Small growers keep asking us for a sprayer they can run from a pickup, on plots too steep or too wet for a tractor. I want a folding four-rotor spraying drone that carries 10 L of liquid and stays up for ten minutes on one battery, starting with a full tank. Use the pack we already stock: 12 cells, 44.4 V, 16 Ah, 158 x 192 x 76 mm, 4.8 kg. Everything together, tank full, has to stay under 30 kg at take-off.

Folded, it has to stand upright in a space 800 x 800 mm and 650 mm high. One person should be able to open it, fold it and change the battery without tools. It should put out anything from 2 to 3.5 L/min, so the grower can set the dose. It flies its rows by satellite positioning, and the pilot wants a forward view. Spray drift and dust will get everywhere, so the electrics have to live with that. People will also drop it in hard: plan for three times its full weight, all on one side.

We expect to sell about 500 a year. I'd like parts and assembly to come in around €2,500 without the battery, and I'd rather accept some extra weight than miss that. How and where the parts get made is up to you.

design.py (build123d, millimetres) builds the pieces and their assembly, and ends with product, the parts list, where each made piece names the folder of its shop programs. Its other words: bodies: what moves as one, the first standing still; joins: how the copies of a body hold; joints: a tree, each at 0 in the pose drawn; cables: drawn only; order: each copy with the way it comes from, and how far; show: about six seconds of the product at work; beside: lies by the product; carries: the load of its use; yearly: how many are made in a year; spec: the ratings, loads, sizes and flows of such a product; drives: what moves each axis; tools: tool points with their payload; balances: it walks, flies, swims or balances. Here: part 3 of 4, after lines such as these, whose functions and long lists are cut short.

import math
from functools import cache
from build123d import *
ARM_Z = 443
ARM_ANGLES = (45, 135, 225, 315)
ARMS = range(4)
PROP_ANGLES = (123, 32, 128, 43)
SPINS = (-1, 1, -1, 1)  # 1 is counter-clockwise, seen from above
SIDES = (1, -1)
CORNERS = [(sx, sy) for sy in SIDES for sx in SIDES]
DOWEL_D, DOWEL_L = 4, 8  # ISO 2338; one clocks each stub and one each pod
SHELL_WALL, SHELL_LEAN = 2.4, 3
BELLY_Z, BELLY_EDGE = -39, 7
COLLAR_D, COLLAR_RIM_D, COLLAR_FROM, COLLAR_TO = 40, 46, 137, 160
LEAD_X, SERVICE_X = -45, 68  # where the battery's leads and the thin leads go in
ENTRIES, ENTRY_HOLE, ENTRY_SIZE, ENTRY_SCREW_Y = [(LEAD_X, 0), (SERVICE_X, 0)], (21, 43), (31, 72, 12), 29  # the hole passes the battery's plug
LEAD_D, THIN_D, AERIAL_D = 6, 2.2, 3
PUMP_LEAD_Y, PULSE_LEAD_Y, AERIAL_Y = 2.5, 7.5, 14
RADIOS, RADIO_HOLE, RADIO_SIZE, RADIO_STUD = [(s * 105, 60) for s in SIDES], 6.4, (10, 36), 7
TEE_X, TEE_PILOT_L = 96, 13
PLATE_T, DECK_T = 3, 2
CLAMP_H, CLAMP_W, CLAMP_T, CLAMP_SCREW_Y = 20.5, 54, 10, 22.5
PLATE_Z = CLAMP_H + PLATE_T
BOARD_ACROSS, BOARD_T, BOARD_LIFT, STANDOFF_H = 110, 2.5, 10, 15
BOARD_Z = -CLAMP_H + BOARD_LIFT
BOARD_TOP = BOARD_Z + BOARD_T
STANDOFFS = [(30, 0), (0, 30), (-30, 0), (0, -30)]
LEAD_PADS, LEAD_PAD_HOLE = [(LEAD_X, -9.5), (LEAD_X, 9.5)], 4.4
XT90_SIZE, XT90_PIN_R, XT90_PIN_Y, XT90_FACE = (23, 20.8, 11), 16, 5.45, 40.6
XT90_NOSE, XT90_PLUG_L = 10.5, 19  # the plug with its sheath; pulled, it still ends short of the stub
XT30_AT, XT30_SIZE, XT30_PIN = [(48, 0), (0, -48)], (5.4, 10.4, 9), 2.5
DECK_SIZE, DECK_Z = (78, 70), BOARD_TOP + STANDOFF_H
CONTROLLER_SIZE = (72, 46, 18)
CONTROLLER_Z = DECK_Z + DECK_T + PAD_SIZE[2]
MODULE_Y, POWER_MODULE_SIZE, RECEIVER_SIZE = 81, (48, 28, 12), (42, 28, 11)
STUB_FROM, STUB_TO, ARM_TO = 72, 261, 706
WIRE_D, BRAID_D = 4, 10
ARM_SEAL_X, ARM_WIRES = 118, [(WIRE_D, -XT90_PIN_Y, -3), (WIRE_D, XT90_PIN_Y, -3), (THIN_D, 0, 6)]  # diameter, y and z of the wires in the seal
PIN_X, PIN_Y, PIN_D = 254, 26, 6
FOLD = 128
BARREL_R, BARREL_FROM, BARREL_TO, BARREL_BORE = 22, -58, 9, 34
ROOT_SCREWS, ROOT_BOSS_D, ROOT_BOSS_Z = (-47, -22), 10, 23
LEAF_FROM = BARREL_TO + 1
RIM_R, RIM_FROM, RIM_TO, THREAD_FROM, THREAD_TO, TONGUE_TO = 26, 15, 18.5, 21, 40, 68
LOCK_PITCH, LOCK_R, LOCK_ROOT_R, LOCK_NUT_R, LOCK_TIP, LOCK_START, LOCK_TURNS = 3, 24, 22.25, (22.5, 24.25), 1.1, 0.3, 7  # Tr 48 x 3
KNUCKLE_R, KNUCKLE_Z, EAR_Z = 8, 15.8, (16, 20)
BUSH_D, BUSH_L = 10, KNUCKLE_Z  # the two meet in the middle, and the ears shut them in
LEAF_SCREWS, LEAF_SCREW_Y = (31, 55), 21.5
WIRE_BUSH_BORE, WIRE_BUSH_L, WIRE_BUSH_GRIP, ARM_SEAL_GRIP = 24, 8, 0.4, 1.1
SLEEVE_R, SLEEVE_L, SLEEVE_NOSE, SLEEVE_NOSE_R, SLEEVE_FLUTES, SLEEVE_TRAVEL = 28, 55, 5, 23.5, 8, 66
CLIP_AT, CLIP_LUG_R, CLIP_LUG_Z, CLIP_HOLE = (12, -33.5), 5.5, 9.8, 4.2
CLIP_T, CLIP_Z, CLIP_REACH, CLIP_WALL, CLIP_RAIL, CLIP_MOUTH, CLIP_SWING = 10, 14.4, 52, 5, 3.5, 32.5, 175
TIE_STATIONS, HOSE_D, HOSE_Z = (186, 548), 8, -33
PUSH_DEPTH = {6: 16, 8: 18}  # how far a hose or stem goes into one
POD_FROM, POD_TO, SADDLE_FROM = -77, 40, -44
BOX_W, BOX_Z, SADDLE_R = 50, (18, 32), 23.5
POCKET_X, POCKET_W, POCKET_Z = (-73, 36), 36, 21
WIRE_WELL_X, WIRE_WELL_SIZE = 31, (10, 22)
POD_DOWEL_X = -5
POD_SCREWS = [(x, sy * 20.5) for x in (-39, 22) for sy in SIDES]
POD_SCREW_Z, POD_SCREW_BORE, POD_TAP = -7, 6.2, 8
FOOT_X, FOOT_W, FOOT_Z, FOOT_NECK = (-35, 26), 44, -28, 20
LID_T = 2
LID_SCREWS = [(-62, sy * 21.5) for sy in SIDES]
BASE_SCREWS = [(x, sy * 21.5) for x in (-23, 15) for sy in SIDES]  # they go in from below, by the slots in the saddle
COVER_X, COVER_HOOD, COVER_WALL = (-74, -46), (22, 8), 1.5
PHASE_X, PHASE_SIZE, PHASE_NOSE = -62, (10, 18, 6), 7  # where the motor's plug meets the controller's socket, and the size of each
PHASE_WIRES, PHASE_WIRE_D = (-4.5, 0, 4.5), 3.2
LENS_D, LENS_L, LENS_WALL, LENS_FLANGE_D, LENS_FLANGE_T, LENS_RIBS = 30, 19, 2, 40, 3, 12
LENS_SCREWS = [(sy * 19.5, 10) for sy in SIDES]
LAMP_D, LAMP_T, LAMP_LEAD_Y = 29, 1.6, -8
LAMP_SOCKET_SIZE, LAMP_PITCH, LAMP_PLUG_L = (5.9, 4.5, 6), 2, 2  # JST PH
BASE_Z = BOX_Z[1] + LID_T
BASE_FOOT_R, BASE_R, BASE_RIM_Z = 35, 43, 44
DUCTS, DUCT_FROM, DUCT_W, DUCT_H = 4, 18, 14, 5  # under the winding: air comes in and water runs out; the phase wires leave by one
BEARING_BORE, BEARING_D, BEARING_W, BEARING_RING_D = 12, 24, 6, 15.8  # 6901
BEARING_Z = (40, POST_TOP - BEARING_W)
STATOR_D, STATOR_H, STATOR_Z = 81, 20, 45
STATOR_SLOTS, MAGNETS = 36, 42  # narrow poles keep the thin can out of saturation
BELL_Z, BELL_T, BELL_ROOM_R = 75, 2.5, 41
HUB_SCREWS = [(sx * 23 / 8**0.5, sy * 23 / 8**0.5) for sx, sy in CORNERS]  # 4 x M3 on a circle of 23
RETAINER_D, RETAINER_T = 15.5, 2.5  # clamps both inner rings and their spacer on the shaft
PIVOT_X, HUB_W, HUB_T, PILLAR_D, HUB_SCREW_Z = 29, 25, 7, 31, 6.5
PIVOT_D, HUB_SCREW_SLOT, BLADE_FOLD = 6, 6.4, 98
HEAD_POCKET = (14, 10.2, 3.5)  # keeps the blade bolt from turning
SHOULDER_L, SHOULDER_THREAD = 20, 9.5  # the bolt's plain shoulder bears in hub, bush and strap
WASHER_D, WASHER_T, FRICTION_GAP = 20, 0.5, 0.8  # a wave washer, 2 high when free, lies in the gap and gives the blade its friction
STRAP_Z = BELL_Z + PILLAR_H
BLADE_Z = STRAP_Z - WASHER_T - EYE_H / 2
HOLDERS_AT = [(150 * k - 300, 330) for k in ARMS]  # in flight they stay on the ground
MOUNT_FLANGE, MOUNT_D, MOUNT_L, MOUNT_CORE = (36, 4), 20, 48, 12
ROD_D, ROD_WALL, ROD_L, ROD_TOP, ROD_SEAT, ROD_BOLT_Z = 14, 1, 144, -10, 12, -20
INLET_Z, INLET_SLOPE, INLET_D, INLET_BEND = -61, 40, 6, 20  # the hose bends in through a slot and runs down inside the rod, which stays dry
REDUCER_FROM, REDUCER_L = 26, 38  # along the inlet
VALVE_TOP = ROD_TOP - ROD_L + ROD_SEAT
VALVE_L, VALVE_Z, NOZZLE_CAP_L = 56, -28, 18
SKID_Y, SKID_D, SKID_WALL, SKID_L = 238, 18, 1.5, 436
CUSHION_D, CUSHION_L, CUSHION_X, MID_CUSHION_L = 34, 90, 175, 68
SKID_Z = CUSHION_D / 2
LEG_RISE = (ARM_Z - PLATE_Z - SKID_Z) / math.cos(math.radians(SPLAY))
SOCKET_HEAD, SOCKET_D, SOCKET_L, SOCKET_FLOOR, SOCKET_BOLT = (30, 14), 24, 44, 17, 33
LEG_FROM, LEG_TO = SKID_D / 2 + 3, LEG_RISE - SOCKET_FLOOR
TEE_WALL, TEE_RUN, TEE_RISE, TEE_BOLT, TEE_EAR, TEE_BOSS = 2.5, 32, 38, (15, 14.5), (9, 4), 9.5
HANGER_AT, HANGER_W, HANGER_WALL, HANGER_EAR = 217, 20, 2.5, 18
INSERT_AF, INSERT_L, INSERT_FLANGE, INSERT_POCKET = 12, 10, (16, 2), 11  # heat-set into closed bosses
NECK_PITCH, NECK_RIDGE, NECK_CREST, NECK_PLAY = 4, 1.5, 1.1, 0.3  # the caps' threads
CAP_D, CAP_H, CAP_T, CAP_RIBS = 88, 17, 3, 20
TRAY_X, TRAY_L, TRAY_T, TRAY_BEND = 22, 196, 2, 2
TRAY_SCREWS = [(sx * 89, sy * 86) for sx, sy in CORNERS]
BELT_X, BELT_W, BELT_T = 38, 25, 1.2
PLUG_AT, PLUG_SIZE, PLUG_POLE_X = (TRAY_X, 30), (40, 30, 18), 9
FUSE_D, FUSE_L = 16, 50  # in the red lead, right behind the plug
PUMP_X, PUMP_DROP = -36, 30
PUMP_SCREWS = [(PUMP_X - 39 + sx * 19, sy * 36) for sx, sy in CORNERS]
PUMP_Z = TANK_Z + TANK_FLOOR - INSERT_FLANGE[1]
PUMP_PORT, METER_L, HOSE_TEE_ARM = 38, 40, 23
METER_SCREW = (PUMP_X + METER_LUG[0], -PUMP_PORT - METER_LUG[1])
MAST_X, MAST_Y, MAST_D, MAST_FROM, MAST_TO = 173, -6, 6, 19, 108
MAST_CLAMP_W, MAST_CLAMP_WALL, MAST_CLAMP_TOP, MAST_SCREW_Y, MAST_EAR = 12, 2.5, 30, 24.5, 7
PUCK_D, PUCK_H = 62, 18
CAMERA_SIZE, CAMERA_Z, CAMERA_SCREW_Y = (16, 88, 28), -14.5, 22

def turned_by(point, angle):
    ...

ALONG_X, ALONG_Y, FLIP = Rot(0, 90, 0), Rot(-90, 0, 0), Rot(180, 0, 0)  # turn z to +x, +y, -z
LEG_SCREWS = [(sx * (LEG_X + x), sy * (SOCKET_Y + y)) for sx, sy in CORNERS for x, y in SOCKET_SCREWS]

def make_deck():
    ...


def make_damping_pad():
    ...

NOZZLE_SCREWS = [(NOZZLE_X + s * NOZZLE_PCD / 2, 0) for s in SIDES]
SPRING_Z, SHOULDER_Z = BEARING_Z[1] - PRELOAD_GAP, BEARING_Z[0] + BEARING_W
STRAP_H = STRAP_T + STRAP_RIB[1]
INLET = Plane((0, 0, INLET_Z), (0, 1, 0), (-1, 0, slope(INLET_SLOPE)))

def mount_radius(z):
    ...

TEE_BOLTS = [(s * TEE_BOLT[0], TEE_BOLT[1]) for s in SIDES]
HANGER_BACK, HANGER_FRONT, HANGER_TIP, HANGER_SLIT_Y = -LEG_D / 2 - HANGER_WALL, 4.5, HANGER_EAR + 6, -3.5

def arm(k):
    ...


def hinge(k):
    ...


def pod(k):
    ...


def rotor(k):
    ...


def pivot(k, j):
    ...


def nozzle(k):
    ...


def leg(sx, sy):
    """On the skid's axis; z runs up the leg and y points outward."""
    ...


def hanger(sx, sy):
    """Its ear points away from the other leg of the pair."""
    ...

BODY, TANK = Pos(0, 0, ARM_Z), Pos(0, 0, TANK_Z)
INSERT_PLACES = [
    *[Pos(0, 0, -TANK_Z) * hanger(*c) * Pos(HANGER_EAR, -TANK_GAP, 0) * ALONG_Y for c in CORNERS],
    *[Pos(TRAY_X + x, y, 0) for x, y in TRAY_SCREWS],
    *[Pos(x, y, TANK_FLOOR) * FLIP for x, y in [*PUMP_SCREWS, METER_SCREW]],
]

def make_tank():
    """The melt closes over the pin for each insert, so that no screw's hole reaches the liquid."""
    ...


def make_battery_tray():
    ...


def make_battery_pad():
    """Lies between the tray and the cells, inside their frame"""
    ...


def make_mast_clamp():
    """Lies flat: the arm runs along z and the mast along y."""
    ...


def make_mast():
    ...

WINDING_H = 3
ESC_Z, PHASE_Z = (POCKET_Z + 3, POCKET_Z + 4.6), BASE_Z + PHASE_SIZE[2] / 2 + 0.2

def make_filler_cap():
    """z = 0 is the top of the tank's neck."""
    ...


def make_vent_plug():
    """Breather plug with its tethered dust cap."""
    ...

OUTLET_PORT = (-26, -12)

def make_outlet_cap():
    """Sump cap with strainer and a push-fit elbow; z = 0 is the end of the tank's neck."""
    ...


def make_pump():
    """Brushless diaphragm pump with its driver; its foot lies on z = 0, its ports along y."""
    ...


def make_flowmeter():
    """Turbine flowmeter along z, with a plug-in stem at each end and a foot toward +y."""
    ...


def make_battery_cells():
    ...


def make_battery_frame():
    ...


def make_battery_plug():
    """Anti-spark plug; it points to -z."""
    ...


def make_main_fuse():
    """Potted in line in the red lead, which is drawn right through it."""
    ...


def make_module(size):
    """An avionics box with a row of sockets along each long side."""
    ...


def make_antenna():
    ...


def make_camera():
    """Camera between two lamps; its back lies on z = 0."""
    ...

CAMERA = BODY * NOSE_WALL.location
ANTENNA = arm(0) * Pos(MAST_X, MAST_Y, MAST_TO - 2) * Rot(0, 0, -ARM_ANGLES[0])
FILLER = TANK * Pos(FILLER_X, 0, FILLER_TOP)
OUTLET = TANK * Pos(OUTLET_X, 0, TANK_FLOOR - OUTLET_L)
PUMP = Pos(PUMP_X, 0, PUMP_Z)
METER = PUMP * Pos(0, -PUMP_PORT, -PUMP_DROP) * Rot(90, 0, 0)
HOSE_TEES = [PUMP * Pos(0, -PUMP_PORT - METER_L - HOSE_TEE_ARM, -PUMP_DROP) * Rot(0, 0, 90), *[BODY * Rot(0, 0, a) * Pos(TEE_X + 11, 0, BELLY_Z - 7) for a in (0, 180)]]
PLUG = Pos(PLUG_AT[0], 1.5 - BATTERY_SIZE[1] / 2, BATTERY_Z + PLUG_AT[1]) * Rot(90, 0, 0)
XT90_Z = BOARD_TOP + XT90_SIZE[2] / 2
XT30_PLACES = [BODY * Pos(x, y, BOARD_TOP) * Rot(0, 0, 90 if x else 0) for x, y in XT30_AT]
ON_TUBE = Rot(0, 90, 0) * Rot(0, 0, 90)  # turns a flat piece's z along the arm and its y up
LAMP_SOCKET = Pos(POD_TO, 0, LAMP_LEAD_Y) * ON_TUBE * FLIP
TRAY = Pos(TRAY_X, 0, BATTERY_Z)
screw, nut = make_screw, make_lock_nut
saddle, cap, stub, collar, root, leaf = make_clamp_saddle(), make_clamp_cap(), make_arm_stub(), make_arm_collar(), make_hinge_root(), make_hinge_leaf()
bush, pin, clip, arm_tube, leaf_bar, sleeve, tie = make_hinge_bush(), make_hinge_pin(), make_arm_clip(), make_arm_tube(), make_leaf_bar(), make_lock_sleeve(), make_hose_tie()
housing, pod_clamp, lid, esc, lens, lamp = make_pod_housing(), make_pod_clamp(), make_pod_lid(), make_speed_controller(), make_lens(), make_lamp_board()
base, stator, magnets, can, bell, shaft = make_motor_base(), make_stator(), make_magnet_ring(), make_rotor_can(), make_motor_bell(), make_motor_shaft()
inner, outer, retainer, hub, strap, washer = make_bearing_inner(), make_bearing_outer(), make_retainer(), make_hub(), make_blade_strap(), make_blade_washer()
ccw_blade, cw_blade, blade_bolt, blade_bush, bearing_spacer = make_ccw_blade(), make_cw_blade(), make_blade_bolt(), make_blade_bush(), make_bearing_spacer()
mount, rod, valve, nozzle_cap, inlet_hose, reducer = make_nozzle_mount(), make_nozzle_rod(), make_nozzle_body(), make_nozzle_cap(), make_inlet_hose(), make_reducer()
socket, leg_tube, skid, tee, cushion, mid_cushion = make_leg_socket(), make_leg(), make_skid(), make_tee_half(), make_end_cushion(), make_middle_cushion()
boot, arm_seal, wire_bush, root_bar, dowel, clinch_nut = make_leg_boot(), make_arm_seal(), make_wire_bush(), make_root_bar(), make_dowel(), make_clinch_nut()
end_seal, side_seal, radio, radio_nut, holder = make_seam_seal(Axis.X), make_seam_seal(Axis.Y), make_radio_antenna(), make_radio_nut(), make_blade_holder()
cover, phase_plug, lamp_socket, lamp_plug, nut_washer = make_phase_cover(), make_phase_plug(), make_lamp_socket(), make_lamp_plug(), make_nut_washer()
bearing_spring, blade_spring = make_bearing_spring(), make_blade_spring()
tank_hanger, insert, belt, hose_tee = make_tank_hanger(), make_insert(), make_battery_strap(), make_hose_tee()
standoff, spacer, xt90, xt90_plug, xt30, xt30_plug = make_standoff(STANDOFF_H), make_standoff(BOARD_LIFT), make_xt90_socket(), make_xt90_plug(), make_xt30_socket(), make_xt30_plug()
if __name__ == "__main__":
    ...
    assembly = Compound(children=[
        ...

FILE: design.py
        *[BODY * Pos(x, y, BOARD_TOP) * standoff for x, y in STANDOFFS],  # Standoff
        *[BODY * Pos(x, y, -PLATE_Z) * FLIP * screw("button", 3, 20) for x, y in STANDOFFS],  # Board screw
        *[arm(k) * Pos(XT90_FACE, 0, XT90_Z) * xt90 for k in ARMS],  # Arm socket
        *[arm(k) * Pos(XT90_FACE, 0, XT90_Z) * xt90_plug for k in ARMS],  # Arm plug
        *[place * xt30 for place in XT30_PLACES],  # Service socket
        *[place * Pos(0, 0, XT30_SIZE[2]) * xt30_plug for place in XT30_PLACES],  # Service plug
        BODY * Pos(0, 0, DECK_Z) * make_deck(),  # Deck-1
        *[BODY * Pos(x, y, DECK_Z + DECK_T) * screw("button", 3, 8) for x, y in STANDOFFS],  # Deck screw
        BODY * Pos(0, 0, DECK_Z + DECK_T) * make_damping_pad(),  # Damping pad-1
        BODY * Pos(0, 0, CONTROLLER_Z) * make_module(CONTROLLER_SIZE),  # Flight controller-1
        BODY * Pos(0, -MODULE_Y, PLATE_Z) * make_module(POWER_MODULE_SIZE),  # Power module-1
        BODY * Pos(0, MODULE_Y, PLATE_Z) * make_module(RECEIVER_SIZE),  # Receiver-1
        CAMERA * make_camera(),  # Camera-1
        *[CAMERA * Pos(s * CAMERA_SCREW_Y, 0, -SHELL_WALL) * FLIP * screw("button", 3, 8) for s in SIDES],  # Camera screw
        arm(0) * Pos(MAST_X, 0, 0) * ON_TUBE * make_mast_clamp(),  # Mast clamp-1
        arm(0) * Pos(MAST_X, MAST_SCREW_Y, MAST_EAR) * screw("cap", 3, 14),  # Mast screw-1
        arm(0) * Pos(MAST_X, MAST_Y, MAST_FROM) * make_mast(),  # Mast-1
        ANTENNA * make_antenna(),  # Antenna-1
        *[arm(k) * Pos(STUB_FROM, 0, 0) * stub for k in ARMS],  # Arm stub
        *[arm(k) * Pos(ARM_SEAL_X, 0, 0) * ON_TUBE * arm_seal for k in ARMS],  # Arm seal
        *[arm(k) * Pos(COLLAR_FROM, 0, 0) * ALONG_X * collar for k in ARMS],  # Arm collar
        *[arm(k) * Pos(x, 0, 0) * tie for k in ARMS for x in TIE_STATIONS],  # Hose tie
        *[hinge(k) * root for k in ARMS],  # Hinge root
        *[hinge(k) * Pos(sum(ROOT_SCREWS) / 2, 0, 0) * Rot(90, 0, 0) * root_bar for k in ARMS],  # Root bar
        *[hinge(k) * Pos(x, 0, ROOT_BOSS_Z) * screw("button", 4, 12) for k in ARMS for x in ROOT_SCREWS],  # Root screw
        *[hinge(k) * Pos(0, PIN_Y, 0) * Rot(a, 0, 0) * Pos(0, 0, KNUCKLE_Z - BUSH_L) * bush for k in ARMS for a in (0, 180)],  # Hinge bush
        *[hinge(k) * Pos(0, PIN_Y, EAR_Z[1]) * pin for k in ARMS],  # Hinge pin
        *[hinge(k) * Pos(0, PIN_Y, -EAR_Z[1]) * FLIP * nut(5) for k in ARMS],  # Hinge nut
        *[hinge(k) * Pos(*CLIP_AT) * Rot(0, 0, 180) * Rot(90, 0, 0) * clip for k in ARMS],  # Arm clip
        *[hinge(k) * Pos(*CLIP_AT, CLIP_Z) * screw("button", 4, 35) for k in ARMS],  # Clip bolt
        *[hinge(k) * Pos(*CLIP_AT, -CLIP_Z) * FLIP * nut(4) for k in ARMS],  # Clip nut
        *[hinge(k) * leaf for k in ARMS],  # Hinge leaf
        *[hinge(k) * Pos(LEAF_FROM, 0, 0) * arm_tube for k in ARMS],  # Arm tube
        *[hinge(k) * Pos(x, 0, 0) * ALONG_X * wire_bush for k in ARMS for x in (BARREL_TO - WIRE_BUSH_L / 2, LEAF_FROM + WIRE_BUSH_L / 2)],  # Wire bush
        *[hinge(k) * Pos(sum(LEAF_SCREWS) / 2, 0, 0) * leaf_bar for k in ARMS],  # Nut bar
        *[hinge(k) * Pos(x, LEAF_SCREW_Y, 0) * ALONG_Y * screw("sunk", 3, 10) for k in ARMS for x in LEAF_SCREWS],  # Leaf screw
        *[hinge(k) * Pos(THREAD_FROM, 0, 0) * ALONG_X * sleeve for k in ARMS],  # Lock sleeve
        *[pod(k) * housing for k in ARMS],  # Pod housing
        *[pod(k) * Pos(POD_DOWEL_X, 0, POCKET_Z - DOWEL_L) * dowel for k in ARMS],  # Pod dowel
        *[pod(k) * pod_clamp for k in ARMS],  # Pod clamp
        *[pod(k) * Pos(x, y, POD_SCREW_Z) * FLIP * screw("cap", 3, 14) for k in ARMS for x, y in POD_SCREWS],  # Pod screw
        *[pod(k) * esc for k in ARMS],  # Speed controller
        *[pod(k) * Pos(0, 0, BOX_Z[1]) * lid for k in ARMS],  # Pod lid
        *[pod(k) * Pos(PHASE_X, 0, PHASE_Z) * phase_plug for k in ARMS],  # Phase plug
        *[pod(k) * Pos(COVER_X[0], 0, BASE_Z) * cover for k in ARMS],  # Phase cover
        *[pod(k) * Pos(x, y, BASE_Z + LID_T) * screw("cap", 3, 10) for k in ARMS for x, y in LID_SCREWS],  # Lid screw
        *[pod(k) * Pos(POD_TO, 0, 0) * ON_TUBE * lens for k in ARMS],  # Lens
        *[pod(k) * Pos(POD_TO, 0, 0) * ON_TUBE * lamp for k in ARMS],  # Lamp board
        *[pod(k) * LAMP_SOCKET * lamp_socket for k in ARMS],  # Lamp socket
        *[pod(k) * LAMP_SOCKET * Pos(0, 0, LAMP_SOCKET_SIZE[2]) * lamp_plug for k in ARMS],  # Lamp plug
        *[pod(k) * Pos(POD_TO + LENS_FLANGE_T, y, z) * ALONG_X * screw("button", 3, 8) for k in ARMS for y, z in LENS_SCREWS],  # Lens screw
        *[pod(k) * base for k in ARMS],  # Motor base
        *[pod(k) * Pos(x, y, BOX_Z[0]) * FLIP * screw("cap", 3, 20) for k in ARMS for x, y in BASE_SCREWS],  # Base screw
        *[pod(k) * Pos(0, 0, STATOR_Z) * stator for k in ARMS],  # Stator
        *[pod(k) * Pos(0, 0, SPRING_Z) * bearing_spring for k in ARMS],  # Bearing spring
        *[pod(k) * Pos(0, 0, z) * outer for k in ARMS for z in BEARING_Z],  # Bearing outer ring
        *[rotor(k) * Pos(0, 0, z) * inner for k in ARMS for z in BEARING_Z],  # Bearing inner ring
        *[rotor(k) * Pos(0, 0, BEARING_Z[0] + BEARING_W) * bearing_spacer for k in ARMS],  # Bearing spacer
        *[rotor(k) * shaft for k in ARMS],  # Motor shaft
        *[rotor(k) * Pos(0, 0, BEARING_Z[0] - RETAINER_T) * retainer for k in ARMS],  # Retainer
        *[rotor(k) * Pos(0, 0, BEARING_Z[0] - RETAINER_T) * FLIP * screw("button", 4, 10) for k in ARMS],  # Retainer screw
        *[rotor(k) * Pos(0, 0, STATOR_Z) * magnets for k in ARMS],  # Magnet ring
        *[rotor(k) * can for k in ARMS],  # Rotor can
        *[rotor(k) * bell for k in ARMS],  # Motor bell
        *[rotor(k) * Pos(0, 0, BELL_Z) * hub for k in ARMS],  # Hub
        *[rotor(k) * Pos(x, y, BELL_Z + HUB_SCREW_Z) * screw("cap", 3, 12) for k in ARMS for x, y in HUB_SCREWS],  # Hub screw

        *[pivot(k, j) * Pos(0, 0, BELL_Z + HEAD_POCKET[2]) * FLIP * blade_bolt for k in ARMS for j in (0, 1)],  # Blade bolt
        *[pivot(k, j) * Pos(0, 0, BELL_Z + HUB_T) * blade_spring for k in ARMS for j in (0, 1)],  # Blade spring
        *[pivot(k, j) * Pos(0, 0, z) * washer for k in ARMS for j in (0, 1) for z in (BELL_Z + HUB_T + FRICTION_GAP, STRAP_Z - WASHER_T)],  # Blade washer
        *[pivot(k, j) * Pos(0, 0, BELL_Z + HUB_T) * blade_bush for k in ARMS for j in (0, 1)],  # Blade bush
        *[pivot(k, j) * Pos(0, 0, BLADE_Z) * ccw_blade for k in ARMS if SPINS[k] > 0 for j in (0, 1)],  # CCW blade
        *[pivot(k, j) * Pos(0, 0, BLADE_Z) * cw_blade for k in ARMS if SPINS[k] < 0 for j in (0, 1)],  # CW blade
        *[rotor(k) * Pos(0, 0, STRAP_Z) * strap for k in ARMS],  # Blade strap
        *[pivot(k, j) * Pos(0, 0, STRAP_Z + STRAP_H) * nut_washer for k in ARMS for j in (0, 1)],  # Nut washer
        *[pivot(k, j) * Pos(0, 0, STRAP_Z + STRAP_H + 1) * nut(5) for k in ARMS for j in (0, 1)],  # Blade nut
        *[Pos(x, y, 0) * holder for x, y in HOLDERS_AT],  # Blade holder
        *[nozzle(k) * mount for k in ARMS],  # Nozzle mount
        *[pod(k) * Pos(x, y, FOOT_Z - MOUNT_FLANGE[1]) * FLIP * screw("cap", 3, 10) for k in ARMS for x, y in NOZZLE_SCREWS],  # Nozzle screw
        *[nozzle(k) * inlet_hose for k in ARMS],  # Inlet hose
        *[nozzle(k) * INLET.offset(REDUCER_FROM).location * reducer for k in ARMS],  # Reducer
        *[nozzle(k) * rod for k in ARMS],  # Nozzle rod
        *[nozzle(k) * Pos(mount_radius(ROD_BOLT_Z + 3), 0, ROD_BOLT_Z) * ALONG_X * screw("button", 3, 25) for k in ARMS],  # Rod bolt
        *[nozzle(k) * Pos(-mount_radius(ROD_BOLT_Z + 3), 0, ROD_BOLT_Z) * ALONG_X * FLIP * nut(3) for k in ARMS],  # Rod nut
        *[nozzle(k) * Pos(0, 0, VALVE_TOP) * valve for k in ARMS],  # Nozzle body
        *[nozzle(k) * Pos(0, 0, VALVE_TOP - VALVE_L) * nozzle_cap for k in ARMS],  # Nozzle cap
        *[leg(*c) * Pos(0, 0, LEG_RISE) * socket for c in CORNERS],  # Leg socket
        *[BODY * Pos(x, y, -CLAMP_H) * screw("button", 4, 10) for x, y in LEG_SCREWS],  # Socket screw
        *[leg(*c) * Pos(0, 0, LEG_FROM) * leg_tube for c in CORNERS],  # Leg
        *[leg(sx, sy) * Pos(sx * sy * SOCKET_D / 2, 0, LEG_RISE - SOCKET_BOLT) * Rot(0, 90 * sx * sy, 0) * screw("button", 3, 30) for sx, sy in CORNERS],  # Leg bolt
        *[leg(sx, sy) * Pos(-sx * sy * SOCKET_D / 2, 0, LEG_RISE - SOCKET_BOLT) * Rot(0, -90 * sx * sy, 0) * nut(3) for sx, sy in CORNERS],  # Leg nut
        *[Pos(-SKID_L / 2, s * SKID_Y, SKID_Z) * ALONG_X * skid for s in SIDES],  # Skid
        *[Pos(sx * CUSHION_X - CUSHION_L / 2, sy * SKID_Y, SKID_Z) * ALONG_X * cushion for sx, sy in CORNERS],  # End cushion
        *[Pos(-MID_CUSHION_L / 2, s * SKID_Y, SKID_Z) * ALONG_X * mid_cushion for s in SIDES],  # Middle cushion
        *[leg(*c) * Rot(0, 0, a) * Rot(90, 0, 0) * tee for c in CORNERS for a in (0, 180)],  # Tee half
        *[leg(*c) * Rot(0, 0, a) * Rot(90, 0, 0) * Pos(*TEE_BOLTS[0], TEE_EAR[1]) * screw("tapping", 2.9, 13) for c in CORNERS for a in (0, 180)],  # Skid screw
        *[hanger(*c) * tank_hanger for c in CORNERS],  # Tank hanger
        *[hanger(*c) * Pos(HANGER_EAR, HANGER_FRONT, 0) * ALONG_Y * screw("button", 5, 25) for c in CORNERS],  # Hanger screw
        TANK * make_tank(),  # Tank-1
        *[TANK * place * insert for place in INSERT_PLACES],  # Tank insert
        FILLER * make_filler_cap(),  # Filler cap-1
        FILLER * Pos(0, 0, CAP_T + 2) * make_vent_plug(),  # Vent plug-1
        OUTLET * make_outlet_cap(),  # Outlet cap-1
        TRAY * Pos(0, 0, -TRAY_T) * make_battery_tray(),  # Battery tray-1
        *[TRAY * Pos(x, y, 0) * screw("button", 5, 10) for x, y in TRAY_SCREWS],  # Tray screw
        TRAY * make_battery_pad(),  # Battery pad-1
        TRAY * make_battery_cells(),  # Battery cells-1
        TRAY * make_battery_frame(),  # Battery frame-1
        *[TRAY * Pos(s * BELT_X, 0, 0) * belt for s in SIDES],  # Battery strap
        PLUG * make_battery_plug(),  # Battery plug-1
        PLUG * Pos(PLUG_POLE_X, 0, PLUG_SIZE[1]) * make_main_fuse(),  # Main fuse-1
        PUMP * make_pump(),  # Pump-1
        *[Pos(x, y, PUMP_Z - 3) * FLIP * screw("button", 5, 12) for x, y in [*PUMP_SCREWS, METER_SCREW]],  # Pump screw
        METER * make_flowmeter(),  # Flowmeter-1
        *[place * hose_tee for place in HOSE_TEES],  # Hose tee
        *[BODY * Pos(s * TEE_X, 0, BELLY_Z - 4) * FLIP * screw("tapping", 2.9, 13) for s in SIDES],  # Tee screw
    ])


# ---- The product
def of(name, k, each=1):
    """The copies of a piece that belong to arm, leg or rotor k."""
    return [f"{name}-{k * each + i + 1}" for i in range(each)]


def one(name, k=0):
    return f"{name}-{k + 1}"


def every(name, count):
    return of(name, 0, count)


def spot(place, x=0, y=0, z=0):
    return [round(v, 3) for v in (place * Pos(x, y, z)).position]


def way(place, x=0, y=0, z=0):
    return [round(v, 6) for v in ((place * Pos(x, y, z)).position - place.position).normalized()]


def blade_name(k, j):
    return one("CCW blade" if SPINS[k] > 0 else "CW blade", k // 2 * 2 + j)


def made(folder, material, finish, **more):
    return {"folder": folder, "material": material, "finish": finish, **more}


def bought(name, finish, material, grams, **more):
    return {"bought": name, "finish": finish, "material": material, "grams": grams, **more}


def thread(male, d, pitch, start, end):
    return {"male": male, "d": d, "pitch": pitch, "from": list(start), "to": list(end)}


ALU, STRONG_ALU, SHEET_ALU, NYLON, STAINLESS = "aluminium 6061-T6", "aluminium 7075-T6", "aluminium 5052-H32", "PA6-GF30", "stainless steel 304"
BLACK, CARBON, SILVER, RED = "#1b1b1d plastic", "#222224 paint", "aluminium", "#a3121f plastic"
MOTOR = f"frameless outer-rotor motor 8120, {STATOR_SLOTS} slots, {MAGNETS} poles N42SH, 100 rpm/V, 48 V 3100 W"
NOZZLE = "nozzle body with compression clamp for 14 mm tube, push-fit 6 mm, strainer, anti-drip valve, bayonet cap and flat-fan tip 110-02"
BATTERY = "lithium-polymer battery 12S 44.4 V 16 Ah 25C, with protection board and thermistor"
STANDARD = {
    "TAPPING 2.9x13": ["Canopy screw", "Shell screw", "Tee screw", "Skid screw"],
    "ISO7380 M3x8": ["Deck screw", "Camera screw", "Lens screw"],
    "ISO7380 M3x20": ["Board screw"],
    "ISO7380 M3x25": ["Rod bolt"],
    "ISO7380 M3x30": ["Leg bolt"],
    "ISO7380 M4x10": ["Saddle screw", "Socket screw", "Retainer screw"],
    "ISO7380 M4x12": ["Root screw"],
    "ISO7380 M4x35": ["Clamp screw", "Clip bolt", "Entry screw"],
    "ISO7380 M5x10": ["Tray screw"],
    "ISO7380 M5x12": ["Pump screw"],
    "ISO7380 M5x25": ["Hanger screw"],
    "ISO4762 M3x10": ["Lid screw", "Nozzle screw"],
    "ISO4762 M3x12": ["Hub screw"],
    "ISO4762 M3x14": ["Pod screw", "Mast screw"],
    "ISO4762 M3x20": ["Base screw"],
    "ISO10642 M3x10": ["Leaf screw"],
    "ISO10511 M3": ["Leg nut", "Rod nut"],
    "ISO10511 M4": ["Clip nut"],
    "ISO7040 M5": ["Hinge nut", "Blade nut"],
    "ISO4035 M6": ["Radio nut"],
    "CLINCH M4": ["Entry nut"],
    "ISO7089 M5": ["Nut washer"],
    "DIN137 M10": ["Blade spring"],
    "ISO2338 4x8": ["Stub dowel", "Pod dowel"],
    "BEARING 6901": ["Bearing outer ring", "Bearing inner ring"],
}
pieces = {
    "Bottom plate": made("bottom_plate", ALU, CARBON),
    "Top plate": made("top_plate", ALU, CARBON),
    "Deck": made("deck", ALU, CARBON),
    "Canopy": made("canopy", "ASA", RED),
    "Lower shell": made("lower_shell", "ASA", RED),
    "Leg boot": made("leg_boot", "rubber EPDM", "black rubber"),
    "Clamp saddle": made("clamp_saddle", ALU, CARBON),
    "Clamp cap": made("clamp_cap", ALU, CARBON),
    "Distribution board": made("distribution_board", "FR4", "green plastic"),
    "Damping pad": made("damping_pad", "foam", "dark grey foam"),
    "Mast clamp": made("mast_clamp", ALU, CARBON),
    "Mast": made("mast", STRONG_ALU, CARBON),
    "Arm stub": made("arm_stub", ALU, CARBON),
    "Arm collar": made("arm_collar", "rubber EPDM", "black rubber"),
    "Hinge root": made("hinge_root", NYLON, BLACK),
    "Hinge leaf": made("hinge_leaf", NYLON, BLACK),
    "Lock sleeve": made("lock_sleeve", NYLON, BLACK),
    "Hinge bush": made("hinge_bush", "phosphor bronze", "bronze"),
    "Arm clip": made("arm_clip", "PA6", BLACK),
    "Arm tube": made("arm_tube", ALU, CARBON),
    "Nut bar": made("nut_bar", ALU, SILVER),
    "Root bar": made("root_bar", ALU, SILVER),
    "Arm seal": made("arm_seal", "rubber EPDM", "black rubber"),
    "Wire bush": made("wire_bush", "rubber EPDM", "black rubber"),
    "Pod housing": made("pod_housing", ALU, SILVER),
    "Pod clamp": made("pod_clamp", ALU, SILVER),
    "Pod lid": made("pod_lid", ALU, SILVER),
    "Phase cover": made("phase_cover", ALU, SILVER),
    "Lens": made("lens", "PC", "clear"),
    "Lamp board": made("lamp_board", "FR4", "#4fd88a plastic"),
    "Motor base": made("motor_base", ALU, SILVER),
    "Motor shaft": made("motor_shaft", "stainless steel 420", "stainless steel"),
    "Bearing spacer": made("bearing_spacer", ALU, SILVER),
    "Retainer": made("retainer", STAINLESS, "stainless steel"),
    "Rotor can": made("rotor_can", "mild steel S235", "black paint"),
    "Motor bell": made("motor_bell", ALU, SILVER),
    "Hub": made("hub", ALU, SILVER),
    "Blade strap": made("blade_strap", ALU, SILVER),
    "Blade washer": made("blade_washer", "PTFE", "white plastic"),
    "Blade bush": made("blade_bush", "phosphor bronze", "bronze"),
    "CCW blade": made("ccw_blade", NYLON, "#2b2e36 plastic"),
    "CW blade": made("cw_blade", NYLON, "#2b2e36 plastic"),
    "Blade holder": made("blade_holder", "foam", "dark grey foam"),
    "Nozzle mount": made("nozzle_mount", NYLON, BLACK),
    "Nozzle rod": made("nozzle_rod", ALU, CARBON),
    "Leg socket": made("leg_socket", ALU, CARBON),
    "Leg": made("leg", ALU, CARBON),
    "Skid": made("skid", ALU, CARBON),
    "End cushion": made("end_cushion", "foam", "black foam"),
    "Middle cushion": made("middle_cushion", "foam", "black foam"),
    "Tee half": made("tee_half", NYLON, BLACK),
    "Tank hanger": made("tank_hanger", ALU, CARBON),
    "Tank": made("tank", "HDPE", "#ebe8f4 plastic"),
    "Battery tray": made("battery_tray", SHEET_ALU, SILVER),
    "Battery pad": made("battery_pad", "foam", "dark grey foam"),
    **{name: {"bought": size, "finish": "stainless steel"} for size, names in STANDARD.items() for name in names},
    "Hinge pin": bought("shoulder screw ISO 7379 6 x 40 M5", "stainless steel", STAINLESS, 12, threads=[thread(True, 5, 0.8, (0, 0, -2 * EAR_Z[1]), (0, 0, -2 * EAR_Z[1] - 9.5))]),
    "Blade bolt": bought("hexagon-head shoulder bolt 6 x 20 M5, class 12.9, zinc flake", "zinc steel", "alloy steel 42CrMo4", 8, threads=[thread(True, 5, 0.8, (0, 0, -SHOULDER_L), (0, 0, -SHOULDER_L - SHOULDER_THREAD))]),
    "Bearing spring": bought("wave spring washer 23.5 x 19.5 x 0.3, free height 2.4, 40 N at 1.2", "stainless steel", "stainless spring steel 301", 0.3, flexible=True),
    "Stator": bought(MOTOR, "copper", "electrical steel and copper", 340),
    "Magnet ring": bought(MOTOR, "nickel", "neodymium magnets", 48),
    "Speed controller": bought("potted FOC speed controller 12S, 80 A, 100 A peak", "black plastic", "FR4", 60),
    "Phase plug": bought("keyed three-pole plug with 4 mm contacts, 60 A, 100 A peak, IP67", "black plastic", "PA6", 5),
    "Lamp socket": bought("JST PH socket, two-pole, 2 A", "white plastic", "PA6", 0.2),
    "Lamp plug": bought("JST PH plug, two-pole, 2 A", "white plastic", "PA6", 0.1),
    "Flight controller": bought("flight controller with inertial sensors, barometer and a separate output processor that reads the receiver and can stop the motors' pulses, 5 V 4 W", "black plastic", "aluminium", 85),
    "Power module": bought("power module 12S to 5 V 3 A with voltage sensor and fuse", "black plastic", "aluminium", 35),
    "Receiver": bought("radio receiver and video link 2.4 GHz, 5 V 2 W", "black plastic", "ABS", 20),
    "Radio antenna": bought("stub antenna 2.4 GHz with sealed bulkhead stud M6 and coaxial lead, IP67", BLACK, "ABS", 6, threads=[thread(True, 6, 1, (0, 0, 0), (0, 0, RADIO_STUD))]),
    "Antenna": bought("satellite antenna with compass, 5 V", "#22242c plastic", "ABS", 42),
    "Camera": bought("pilot's camera with two lamps, 5 V 3 W, IP65", BLACK, "ABS", 55, threads=[thread(False, 3, 0.5, (s * CAMERA_SCREW_Y, 0, 0), (s * CAMERA_SCREW_Y, 0, 8)) for s in SIDES]),
    "Arm socket": bought("XT90PW socket, 45 A, 90 A peak", "yellow plastic", "PA6", 8),
    "Arm plug": bought("XT90H plug, 45 A, 90 A peak", "yellow plastic", "PA6", 8),
    "Service socket": bought("XT30 socket, 15 A", "yellow plastic", "PA6", 1),
    "Service plug": bought("XT30 plug, 15 A", "yellow plastic", "PA6", 1),
    "Standoff": bought("hexagon standoff M3 x 15", "black plastic", "PA6", 0.4, threads=[thread(False, 3, 0.5, (0, 0, 0), (0, 0, STANDOFF_H))]),
    "Board spacer": bought("hexagon standoff M3 x 10", "black plastic", "PA6", 0.2, threads=[thread(False, 3, 0.5, (0, 0, 0), (0, 0, BOARD_LIFT))]),
    "Lead entry": bought("split cable entry IP66 with gasket and strain-relief grommet for 2 leads of 6 mm", BLACK, "PA6", 24),
    "Service entry": bought("split cable entry IP66 with gasket and strain-relief grommet for 5 leads of 2 to 3 mm", BLACK, "PA6", 24),
    "End seal": bought("self-adhesive EPDM sponge strip 1.3 x 2, cut for nose or tail", "black foam", "foam", 0.2),
    "Side seal": bought("self-adhesive EPDM sponge strip 1.3 x 2, cut for a side", "black foam", "foam", 0.2),
    "Hose tie": bought("cable tie with hose eye", BLACK, "PA6", 1),
    "Inlet hose": bought("polyurethane hose 6 x 4, 10 bar", "clear", "TPU", 2.8, tube=INLET_D),
    "Reducer": bought("push-fit union 8 mm to 6 mm", "#1c2140 plastic", "acetal", 5),
    "Nozzle body": bought(NOZZLE, BLACK, "acetal", 28),
    "Nozzle cap": bought(NOZZLE, "#128a48 plastic", "acetal", 8),
    "Tank insert": bought("blind heat-set insert M5 with barbed hexagon shank and flange", "brass", "brass C360", 12, threads=[thread(False, 5, 0.8, (0, 0, INSERT_FLANGE[1]), (0, 0, 1.5 - INSERT_L))]),
    "Filler cap": bought("screw cap 79 x 4 with liner", "#1273e0 plastic", "PP", 27),
    "Vent plug": bought("breather plug 6 mm", "white plastic", "silicone", 1.5),
    "Outlet cap": bought("sump cap 39 x 4 with liner, strainer and 8 mm elbow", "white plastic", "PP", 15),
    "Pump": bought("brushless diaphragm pump 48 V 60 W, 5 L/min, 6 bar, with driver and bypass valve", BLACK, "PP", 390),
    "Flowmeter": bought("pulse flowmeter 0.2 to 6 L/min, 5 V", BLACK, "acetal", 30),
    "Hose tee": bought("push-fit tee 8 mm", BLACK, "acetal", 9),
    "Battery cells": bought(BATTERY, BLACK, "lithium-polymer cells", 4650),
    "Battery frame": bought(BATTERY, SILVER, "aluminium", 150),
    "Battery strap": bought("hook-and-loop strap 25 x 600", "black fabric", "fabric", 14),
    "Battery plug": bought("QS9-S anti-spark plug, 160 A, 350 A peak", BLACK, "PA6", 45),
    "Main fuse": bought("slow in-line fuse 200 A, 58 V DC, 280 A for 30 s, potted, for 8 AWG lead", BLACK, "PA6", 20),
}

bodies = {"frame": ["Bottom plate-1"], "filler cap": ["Filler cap-1", "Vent plug-1"], "outlet cap": ["Outlet cap-1"]}
for k in ARMS:
    n = k + 1
    bodies[f"arm {n}"] = [
        *[one(name, k) for name in ("Arm tube", "Hinge leaf", "Nut bar", "Hinge pin", "Hinge nut", "Pod housing", "Pod clamp", "Pod dowel", "Pod lid", "Phase plug", "Phase cover", "Speed controller", "Lens", "Lamp board", "Lamp socket", "Lamp plug")],
        *[one(name, k) for name in ("Motor base", "Bearing spring", "Stator", "Nozzle mount", "Inlet hose", "Reducer", "Nozzle rod", "Rod bolt", "Rod nut", "Nozzle body", "Nozzle cap")],
        *[c for name in ("Leaf screw", "Lid screw", "Lens screw", "Nozzle screw", "Bearing outer ring") for c in of(name, k, 2)],
        *of("Pod screw", k, 4), *of("Base screw", k, 4), of("Hose tie", k, 2)[1], of("Wire bush", k, 2)[1],
    ]
    bodies[f"sleeve {n}"] = of("Lock sleeve", k)
    bodies[f"clip {n}"] = [one(name, k) for name in ("Arm clip", "Clip bolt", "Clip nut")]
    bodies[f"rotor {n}"] = [
        *[one(name, k) for name in ("Motor shaft", "Bearing spacer", "Retainer", "Retainer screw", "Magnet ring", "Rotor can", "Motor bell", "Hub", "Blade strap")],
        *[c for name in ("Bearing inner ring", "Blade bolt", "Blade bush", "Blade spring", "Nut washer", "Blade nut") for c in of(name, k, 2)],
        *of("Hub screw", k, 4), *of("Blade washer", k, 4),
    ]
    for j in (0, 1):
        bodies[f"blade {n}{'ab'[j]}"] = [blade_name(k, j)]

UP, DOWN = [0, 0, 1], [0, 0, -1]
UNLOCKED = SLEEVE_TRAVEL / LOCK_PITCH * 360


def stowed(k):
    """Rotor k turned across its arm, with both blades folded inward."""
    return {f"rotor {k + 1}": (ARM_ANGLES[k] + 90 - PROP_ANGLES[k]) % 360, f"blade {k + 1}a": 90, f"blade {k + 1}b": -90}


STOWED = {joint: value for k in ARMS for joint, value in stowed(k).items()}
LOCKS = [f"lock {k + 1}" for k in ARMS]
joints = [
    {"name": name, "type": "screw", "on": "frame", "moves": name, "at": spot(place), "axis": off, "pitch": NECK_PITCH, "range": [0, 4 * 360], "comes_out": True}
    for name, place, off in (("filler cap", FILLER, UP), ("outlet cap", OUTLET, DOWN))
]
for k in ARMS:
    n, following = k + 1, (k + 1) % 4 + 1
    # A folded arm ends in the next hinge's clip, so that arm swings first. Lock nuts set the clips' friction, wave washers the blades'.
    joints += [
        {"name": f"fold {n}", "type": "hinge", "on": "frame", "moves": f"arm {n}", "at": spot(hinge(k), 0, PIN_Y), "axis": UP, "range": [0, FOLD], "after": {**STOWED, **dict.fromkeys(LOCKS, UNLOCKED), f"fold {following}": 60}},
        {"name": f"lock {n}", "type": "screw", "on": f"arm {n}", "moves": f"sleeve {n}", "at": spot(hinge(k), THREAD_FROM), "axis": way(arm(k), 1), "pitch": LOCK_PITCH, "range": [0, UNLOCKED], "comes_out": True},
        {"name": f"clip {n}", "type": "hinge", "on": "frame", "moves": f"clip {n}", "at": spot(hinge(k), *CLIP_AT), "axis": UP, "range": [0, CLIP_SWING], "holds_by": [one("Arm clip", k), one("Hinge root", k)]},
        {"name": f"rotor {n}", "type": "hinge", "on": f"arm {n}", "moves": f"rotor {n}", "at": spot(pod(k), z=STATOR_Z), "axis": UP},
        *[{"name": f"blade {n}{'ab'[j]}", "type": "hinge", "on": f"rotor {n}", "moves": f"blade {n}{'ab'[j]}", "at": spot(pivot(k, j), z=BLADE_Z), "axis": UP, "range": [-BLADE_FOLD, BLADE_FOLD], "holds_by": [of("Blade washer", k, 4)[2 * j + 1], blade_name(k, j)]} for j in (0, 1)],
    ]

# The screws that pass the lenses or the shell have a dry nylon patch instead, since the liquid cracks PC and ASA.
joins = [
    *[[one(name, i), "Distribution board-1", "solder"] for name, count in (("Arm socket", 4), ("Service socket", 2)) for i in range(count)],
    *[[one("Service plug", i), one("Service socket", i), "press"] for i in (0, 1)],
    ["Battery pad-1", "Battery tray-1", "glue"], ["Damping pad-1", "Deck-1", "glue"], ["Flight controller-1", "Damping pad-1", "glue"],
    ["Power module-1", "Top plate-1", "glue"], ["Receiver-1", "Top plate-1", "glue"],
    ["Mast clamp-1", "Arm stub-1", "clamp"], ["Mast-1", "Mast clamp-1", "glue"], ["Antenna-1", "Mast-1", "glue"],
    *[[c, "Tank-1", "press"] for c in every("Tank insert", len(INSERT_PLACES))],
    ["Vent plug-1", "Filler cap-1", "snap"], ["Flowmeter-1", "Pump-1", "press"], ["Hose tee-1", "Flowmeter-1", "press"],
    ["Battery plug-1", "Battery cells-1", "press"], ["Main fuse-1", "Battery plug-1", "glue"], *[[c, "Lower shell-1", "press"] for c in every("Leg boot", 4)],
    *[[c, "Canopy-1", "glue"] for c in every("End seal", 2) + every("Side seal", 2)], *[[c, "Bottom plate-1", "press"] for c in every("Entry nut", 4)],
    *[[c, other, "tie"] for c in every("Battery strap", 2) for other in ("Battery frame-1", "Battery tray-1")],
    *[[one("Middle cushion", i), one("Skid", i), "press"] for i in (0, 1)],
]
for k in ARMS:
    joins += [[one(a, k), one(b, k), how] for a, b, how in (
        ("Arm plug", "Arm socket", "press"), ("Arm collar", "Arm stub", "press"), ("Arm seal", "Arm stub", "press"), ("Hinge root", "Arm stub", "glue"), ("Hinge leaf", "Arm tube", "glue"),
        ("Pod housing", "Arm tube", "clamp"), ("Pod clamp", "Arm tube", "clamp"), ("Speed controller", "Pod housing", "glue"), ("Lamp board", "Lens", "glue"), ("Pod dowel", "Pod housing", "press"),
        ("Phase plug", "Speed controller", "press"), ("Lamp socket", "Lamp board", "solder"), ("Lamp plug", "Lamp socket", "press"),
        ("Stator", "Motor base", "glue"), ("Magnet ring", "Rotor can", "glue"), ("Rotor can", "Motor bell", "glue"), ("Retainer screw", "Motor shaft", "glue"),
        ("Inlet hose", "Nozzle body", "press"), ("Reducer", "Inlet hose", "press"), ("Nozzle body", "Nozzle rod", "clamp"), ("Nozzle cap", "Nozzle body", "press"),
        ("Tank hanger", "Leg", "clamp"))]
    joins += [[c, one(b, k), how] for a, b, how in (
        ("Clamp saddle", "Arm stub", "clamp"), ("Clamp cap", "Arm stub", "clamp"), ("Hinge bush", "Hinge root", "press"),
        ("Bearing inner ring", "Motor shaft", "press"), ("Tee half", "Leg", "clamp")) for c in of(a, k, 2)]
    joins += [[c, one(b, k), how] for a, how in (("Hose tie", "tie"), ("Wire bush", "press")) for c, b in zip(of(a, k, 2), ("Arm stub", "Arm tube"))]
    joins += [[of("Bearing outer ring", k, 2)[0], one("Motor base", k), "press"], [one("Stub dowel", k), of("Clamp saddle", k, 2)[0], "press"]]
    joins += [[c, one("Skid", k // 2), "clamp"] for c in of("Tee half", k, 2)] + [[one("End cushion", k), one("Skid", k // 2), "press"]]


# Supply: the battery, 44.4 V (50.4 V full), 400 A at most, by a 160 A anti-spark plug, a 200 A slow fuse and 8 AWG leads to the varnished distribution board:
#   79 A hovering, 131 A at the rotors' rated torque, 280 A for seconds. The entry under the belly grips the leads and takes the plug's pull.
#   Pulling that plug is the hard stop; the pilot disarms by radio, and the controllers stop when their pulses do.
#   The flight controller's output processor reads the receiver itself, so the radio stops the pulses even if the main processor hangs.
# 44.4 V rail: an XT90 socket and two 12 AWG wires to each speed controller (20 A hovering, 70 A for seconds), a keyed plug with three phase wires
#   from it to its stator, and its 5 V lamp lead with a plug. The controllers limit their own current; a fuse there would drop the aircraft.
#   An XT30 socket behind a 5 A fuse feeds the pump's driver (1.4 A), and one behind a 2 A fuse the power module.
# 5 V rail, 3 A, from the power module through the flight controller: receiver, camera, antenna with compass, flowmeter.
# Signals: a pulse lead from the flight controller to each speed controller and to the pump; a coaxial lead from the receiver to each
#   of its two antennas, which look down from under the metal frame. The motors have no brake or encoder.
# Liquid: tank, strainer, pump, flowmeter, three tees, four lances. The pump's speed sets 1.5 L/min at 0.7 bar to 4 L/min at 4.8 bar;
#   the anti-drip valves shut under 0.5 bar.
def point(body, place, at, heading):
    return [body, spot(place, *at), way(place, *heading)]


def cable(d, finish, *points):
    return {"d": d, "finish": finish, "through": list(points)}


def on_frame(place, *steps):
    return [point("frame", place, at, heading) for at, heading in steps]


RED_WIRE, BLACK_WIRE, SIGNAL, HOSE = "red rubber", "black rubber", "grey rubber", "clear"
POLES = ((1, RED_WIRE), (-1, BLACK_WIRE))
X, Y, Z, BACK, FLOOR = (1, 0, 0), (0, 1, 0), (0, 0, 1), (-1, 0, 0), Location()
PORT_Y, PORT_Z = CONTROLLER_SIZE[1] / 2 - 0.5, CONTROLLER_Z + CONTROLLER_SIZE[2] / 2
MODULE_PORT_Y, MODULE_PORT_Z = MODULE_Y - RECEIVER_SIZE[1] / 2 + 0.5, PLATE_Z + 6
PLUG_TOP = BOARD_TOP + XT30_SIZE[2] + 7
COIL_FROM, COIL_R, COIL_PITCH, COIL_TURNS = 110, 9, 55, 4
BRAID_FROM, BRAID_TO, BUNDLE_R = 170, COIL_FROM - 20, 2.4  # from the stub across the hinge; it slides in the outer tube
BELOW_ENTRY = ARM_Z + BELLY_Z - ENTRY_SIZE[2] - 2


def arm_cables(k):
    outer, (sx, sy) = f"arm {k + 1}", (round(v * 2**0.5) for v in turned_by((1, 0), ARM_ANGLES[k]))

    def in_braid(y, z):
        return [*on_frame(arm(k), ((BRAID_FROM, y, z), X), ((PIN_X, y, z), X)), *[point(outer, hinge(k), (x, y, z), X) for x in (TONGUE_TO, BRAID_TO)]]

    def through_hinge(y, z):
        """The seal holds a wire fast; behind the braid, a loose coil in the outer tube gives the 60 mm that the fold draws out."""
        start = math.degrees(math.atan2(z, y))
        coil = [((COIL_FROM + COIL_PITCH * a / 360, *turned_by((COIL_R, 0), start + a)), (COIL_PITCH / math.tau, *turned_by((0, COIL_R), start + a))) for a in range(90, 360 * COIL_TURNS, 90)]
        steps = [*coil, ((COIL_FROM + COIL_TURNS * COIL_PITCH + 12, y, z), X)]
        sealed = on_frame(arm(k), *[((ARM_SEAL_X + s * WIRE_BUSH_L, y, z), X) for s in (-1, 1)])
        return [*sealed, *in_braid(*turned_by((BUNDLE_R, 0), start)), *[point(outer, hinge(k), at, heading) for at, heading in steps]]

    def in_pod(*steps):
        return [point(outer, pod(k), at, heading) for at, heading in steps]

    *supply, (_, *signal) = ARM_WIRES
    lamp_plug = POD_TO - LAMP_SOCKET_SIZE[2] - LAMP_PLUG_L
    return [
        *[cable(d, colour, point("frame", arm(k), (XT90_FACE + XT90_PLUG_L, y, XT90_Z), X), *through_hinge(y, z), *in_pod(((WIRE_WELL_X - 16, y, z), X), ((WIRE_WELL_X, y, z + 16), Z), ((WIRE_WELL_X, y, ESC_Z[0]), Z))) for (d, y, z), (_, colour) in zip(supply, POLES)],
        cable(THIN_D, SIGNAL, point("frame", BODY, (sx * 24, sy * PORT_Y, PORT_Z), (0, sy, 0)), point("frame", arm(k), (STUB_FROM, *signal), X), *through_hinge(*signal), *in_pod(((WIRE_WELL_X - 11, *signal), X), ((WIRE_WELL_X - 1, 0, 16), Z), ((WIRE_WELL_X - 1, 0, ESC_Z[0]), Z))),
        cable(BRAID_D, "black fabric", *in_braid(0, 0)),
        *[cable(PHASE_WIRE_D, BLACK_WIRE, *in_pod(((PHASE_X + PHASE_SIZE[0], y, PHASE_Z), X), ((-BASE_FOOT_R, y, BASE_Z + DUCT_H / 2), X), ((-23, y, STATOR_Z - WINDING_H), (1, 0, 1)))) for y in PHASE_WIRES],
        *[cable(1.2, colour, *in_pod(*[((x, s * LAMP_PITCH / 2, z), heading) for x, z, heading in (
            (34, ESC_Z[0], DOWN), (34, 12, DOWN), (24, 2, BACK), (5, 2, BACK), (0, -3, DOWN), (5, LAMP_LEAD_Y, X), (lamp_plug, LAMP_LEAD_Y, X))])) for s, colour in POLES],
        cable(HOSE_D, HOSE,
              *on_frame(BODY, *[((sx * (TEE_X + 11), sy * (HOSE_TEE_ARM - deep), BELLY_Z - 7), (0, sy, 0)) for deep in (PUSH_DEPTH[HOSE_D], 0)], ((sx * 120, sy * 56, BELLY_Z - 7), (sx * 0.3, sy, 0))),
              *on_frame(arm(k), ((TIE_STATIONS[0], 0, HOSE_Z), X), ((PIN_X - 22, 0, HOSE_Z - 6), (1, 0, -0.2))),
              point(outer, arm(k), (410, 0, HOSE_Z - 18), X), point(outer, arm(k), (TIE_STATIONS[1], 0, HOSE_Z), X), point(outer, pod(k), (-90, 0, HOSE_Z + 2), X),
              *[point(outer, nozzle(k) * INLET.location, (0, 0, REDUCER_FROM + REDUCER_L - deep), DOWN) for deep in (-2, PUSH_DEPTH[HOSE_D])]),
    ]


def down_the_leg(shift):
    """From the service entry down beside the front right leg, and in under the tank."""
    return on_frame(FLOOR, ((SERVICE_X, shift, 432), DOWN), ((SERVICE_X, shift, BELOW_ENTRY), DOWN), ((SERVICE_X + shift, -30, 376), (0, -1, -0.1)), ((74 + shift, -104, 368), (0, -1, -0.6)), ((76 + shift, -152, 300), (0, -0.4, -1)), ((79 + shift, -189, 215), (0, -0.2, -1)), ((76 + shift, -160, 150), (-0.4, 1, -0.9)), ((14, -70 + shift, 104), (-1, 0.7, -0.1)))


def feed_hose(s, tee):
    """From the tee under the tank up beside the front or rear right leg, clear of the battery's way out."""
    setback = max(0, s * PUMP_X)  # the tee stands aft of the middle, and the rear hose needs room to bend behind it
    rise = [((78 + setback, -134, 125), (0.6, -0.7, 0.9)), ((92, -172, 215), (0, 0.15, 1)), ((84, -134, 335), (0, 0.35, 1)), ((124, -92, 383), (1, 0.9, 0.1)), ((170, -36, 391), (0, 1, 0.2))]
    return cable(
        HOSE_D, HOSE, *on_frame(HOSE_TEES[0], *[((0, -s * (HOSE_TEE_ARM + out), 0), (0, -s, 0)) for out in (-PUSH_DEPTH[HOSE_D], 4)]),
        *on_frame(FLOOR, *[((s * x, y, z), (s * u, v, w)) for (x, y, z), (u, v, w) in rise]),
        *on_frame(tee, *[((HOSE_TEE_ARM + out, 0, 0), BACK) for out in (4, -PUSH_DEPTH[HOSE_D])]))


def radio_lead(x, y):
    """Up past the waist of both plates, and over the top one to the receiver's end."""
    s = math.copysign(1, x)
    return cable(1.2, BLACK_WIRE, *on_frame(
        BODY, ((x, y, BELLY_Z + RADIO_STUD), Z), ((x + 2 * s, y - 2, -PLATE_Z), Z), ((x + 2 * s, y - 2, CLAMP_H), Z), ((x - 8 * s, y - 1, PLATE_Z + 4), (-s, 0.1, 0)),
        ((s * RECEIVER_SIZE[0] / 2, MODULE_Y, MODULE_PORT_Z), (-s, 0, 0))))

cables = [
    *[c for k in ARMS for c in arm_cables(k)],
    *[cable(LEAD_D, colour, *on_frame(PLUG, ((s * PLUG_POLE_X, 0, -10), Z), ((s * PLUG_POLE_X, 0, PLUG_SIZE[1] + (FUSE_L if s > 0 else 0)), Z)), *on_frame(
        FLOOR, *([] if s > 0 else [((-1, -162, 282), (-0.7, -0.6, -0.6))]), ((-62, -198, 222 - s * 5), (-1, 0, -0.3)), ((-120 - s * 5, -180, 250), (-0.2, 0.4, 1)),
        ((-98 - s * 4, -136, 294), (0.7, 0.8, 0.6)), ((-62 - s * 4, -112, 340), (0.3, 0.2, 1)), ((-48 - s * 4, -56, 368), Y), ((x, y, BELOW_ENTRY), Z), ((x, y, ARM_Z + BOARD_Z), Z))) for (s, colour), (x, y) in zip(POLES, LEAD_PADS[::-1])],
    *[cable(THIN_D, colour, *on_frame(BODY, ((48, s * PUMP_LEAD_Y, PLUG_TOP), Z), ((58, s * PUMP_LEAD_Y, PLUG_TOP + 10), X)), *down_the_leg(s * PUMP_LEAD_Y), point("frame", PUMP, (-42 + s * 4, -12, -7.5), Y)) for s, colour in POLES],
    cable(THIN_D, BLACK_WIRE, point("frame", BODY, (CONTROLLER_SIZE[0] / 2, PULSE_LEAD_Y, PORT_Z), X), *down_the_leg(PULSE_LEAD_Y), point("frame", PUMP, (-30, -12, -7.5), Y)),
    cable(THIN_D, BLACK_WIRE, point("frame", BODY, (CONTROLLER_SIZE[0] / 2, -PULSE_LEAD_Y, PORT_Z), X), *down_the_leg(-PULSE_LEAD_Y)[:-1], point("frame", METER, (19, 0, 20), BACK)),
    *[radio_lead(x, y) for x, y in RADIOS],
    *[cable(2, colour, *on_frame(BODY, ((s * 2.5, -48, PLUG_TOP), Z), ((s * 2.5, -48, 15), Z), ((s * 2.5, -MODULE_PORT_Y, MODULE_PORT_Z), (0, -1, 0)))) for s, colour in POLES],
    *[cable(1.6, colour, *on_frame(BODY, ((12 + s * 2, -MODULE_PORT_Y, MODULE_PORT_Z), Y), ((12 + s * 2, -PORT_Y, PORT_Z), Y))) for s, colour in POLES],
    *[cable(1.6, colour, *on_frame(BODY, ((s * 2 - 12, PORT_Y, PORT_Z), Y), ((s * 2 - 12, MODULE_PORT_Y, MODULE_PORT_Z), Y))) for s, colour in (*POLES, (0, SIGNAL))],
    cable(3, BLACK_WIRE, *on_frame(CAMERA, ((0, 0, 0), DOWN), ((0, 0, -8), DOWN)), *on_frame(BODY, ((68, 22, 8), (-1, 0.4, 0.6)), ((30, 40, 26), (-1, 0.6, 0.2)), ((12, MODULE_PORT_Y, MODULE_PORT_Z), Y))),
    cable(AERIAL_D, BLACK_WIRE, point("frame", ANTENNA, (-PUCK_D / 2 - 5, 0, 6), BACK), *on_frame(
        BODY, ((73, 120, 92), DOWN), ((90, 136, 40), DOWN), ((86, 134, -24), DOWN), ((84, 102, -56), (0, -1, -0.2)), ((76, 40, -66), (-0.2, -1, 0)), ((SERVICE_X, AERIAL_Y, BELOW_ENTRY - ARM_Z), Z),
        ((SERVICE_X, AERIAL_Y, -8), Z), ((44, 34, 14), (-1, 0.4, 0.2)), ((12, PORT_Y, PORT_Z), (0, -1, 0)))),
    cable(HOSE_D, HOSE, *on_frame(OUTLET, *[((OUTLET_PORT[0] + deep, 0, OUTLET_PORT[1]), BACK) for deep in (PUSH_DEPTH[HOSE_D], 0)]), *on_frame(PUMP, ((56, 34, -28), Y), ((28, 72, -PUMP_DROP), BACK), *[((0, PUMP_PORT - deep, -PUMP_DROP), (0, -1, 0)) for deep in (-4, PUSH_DEPTH[HOSE_D])])),
    *[feed_hose(s, tee) for s, tee in zip(SIDES, HOSE_TEES[1:])],
]


def put(copies, towards=None, travel=20):
    return {"put": [copies] if isinstance(copies, str) else copies, **({"from": towards, "travel": travel} if towards else {})}


def screw_on(copy, towards, travel, lead, place):
    return {**put(copy, towards, travel), "lead": lead, "at": spot(place)}


def group(name, steps, towards, travel):
    return [{"group": name, "steps": steps}, put(f"@{name}", towards, travel)]


def arm_steps(k):
    """An arm with its hinge, pod, motor and nozzle, built aside."""
    out, inward, left, right = (way(arm(k), *v) for v in ((1, 0), (-1, 0), (0, 1), (0, -1)))
    outer_rings, inner_rings, ties, bushes, wire_bushes = (of(name, k, 2) for name in ("Bearing outer ring", "Bearing inner ring", "Hose tie", "Hinge bush", "Wire bush"))
    bell = [put(one("Motor bell", k)), put(one("Rotor can", k), DOWN), put(one("Magnet ring", k), DOWN, 25)]
    hub = [put(one("Hub", k)), put(of("Blade bolt", k, 2), DOWN, 25)]
    rotating = [put(one("Motor shaft", k)), *group(f"bell {k + 1}", bell, UP, 40), *group(f"hub {k + 1}", hub, UP, 10), put(of("Hub screw", k, 4), UP, 30)]
    # The journal is 7 mm into the upper bearing before the magnets reach the stator; an anvil in the base's bore backs the lower inner ring.
    motor = [
        put(one("Motor base", k)), put([outer_rings[0], inner_rings[0]], DOWN), put(one("Bearing spacer", k), UP, 25), put(one("Bearing spring", k), UP), put([outer_rings[1], inner_rings[1]], UP),
        put(one("Stator", k), UP, 40), *group(f"rotating {k + 1}", rotating, UP, 35), put(one("Retainer", k), DOWN), put(one("Retainer screw", k), DOWN),
    ]
    power_unit = [
        put(one("Pod housing", k)), put(one("Pod dowel", k), UP), put(one("Speed controller", k), UP), put(one("Pod lid", k), UP),
        *group(f"motor {k + 1}", motor, UP, 20), put(of("Base screw", k, 4), DOWN, 40),
        put(one("Phase plug", k), out, PHASE_NOSE + 0.5), put(one("Phase cover", k), UP), put(of("Lid screw", k, 2), UP),
    ]
    tube_end = [put(one("Arm tube", k)), put(one("Hinge leaf", k), left, 30), put(one("Nut bar", k), inward, 60), put(of("Leaf screw", k, 2), left), put(wire_bushes[1], inward, 30)]
    lamp = [put(one("Lamp board", k)), put(one("Lamp socket", k), inward), put(one("Lens", k), out), put(one("Lamp plug", k), inward)]
    lance = [
        put(one("Nozzle rod", k), DOWN, 45), put(one("Rod bolt", k), out, 28), put(one("Rod nut", k), inward, 10), {"put": [one("Inlet hose", k)], "in_place": "threaded"},
        put([one("Nozzle body", k), one("Nozzle cap", k)], DOWN, 35), put(one("Reducer", k), way(nozzle(k) * INLET.location, z=1), 17),
    ]
    return [
        put(one("Hinge root", k)), put(bushes[0], UP), put(bushes[1], DOWN), put(one("Arm stub", k), inward, 70), put(one("Arm seal", k), inward, 55),
        put(one("Root bar", k), out, 125), put(of("Root screw", k, 2), UP), put(wire_bushes[0], out, 70), put(ties[0], inward, 125),
        *([put("Mast clamp-1", inward, 115), put("Mast screw-1", UP)] if k == 0 else []), put(one("Arm collar", k), inward, 95),
        *group(f"tube {k + 1}", tube_end, left, 45), put(one("Hinge pin", k), UP, 55), put(one("Hinge nut", k), DOWN),
        put(one("Arm clip", k), right), put(one("Clip bolt", k), UP, 45), put(one("Clip nut", k), DOWN),
        screw_on(one("Lock sleeve", k), out, 440, LOCK_PITCH, hinge(k)), put(ties[1], out, 165),
        *group(f"power unit {k + 1}", power_unit, UP, 25), put(one("Pod clamp", k), DOWN, 25), put(of("Pod screw", k, 4), DOWN, 40),
        *group(f"lamp {k + 1}", lamp, out, 10), put(of("Lens screw", k, 2), out, 30),
        put(one("Nozzle mount", k), DOWN), put(of("Nozzle screw", k, 2), DOWN, 70), *lance,
    ]


def leg_steps(k):
    place, across = leg(*CORNERS[k]), CORNERS[k][0]
    down = way(place, z=-1)
    return [put(one("Leg", k), down, 35), put(one("Leg bolt", k), [across, 0, 0], 32), put(one("Leg nut", k), [-across, 0, 0], 10), put(one("Tank hanger", k), down, 220)]


def skid_steps(i):
    ends, place = of("End cushion", i, 2), leg(*CORNERS[2 * i])
    steps = [put(one("Skid", i)), put(one("Middle cushion", i), [1, 0, 0], 260), put(ends[0], [1, 0, 0], 95), put(ends[1], [-1, 0, 0], 95)]
    halves, out, inward = of("Tee half", i, 4), way(place, y=1), way(place, y=-1)
    return [
        put(halves[0::2], inward), *group(f"skid {i + 1}", steps, out, 25), put(halves[1::2], out),
        put(of("Skid screw", i, 4)[0::2], inward, 25), put(of("Skid screw", i, 4)[1::2], out, 25),
    ]


board_steps = [put("Distribution board-1"), put(every("Arm socket", 4) + every("Service socket", 2), UP)]
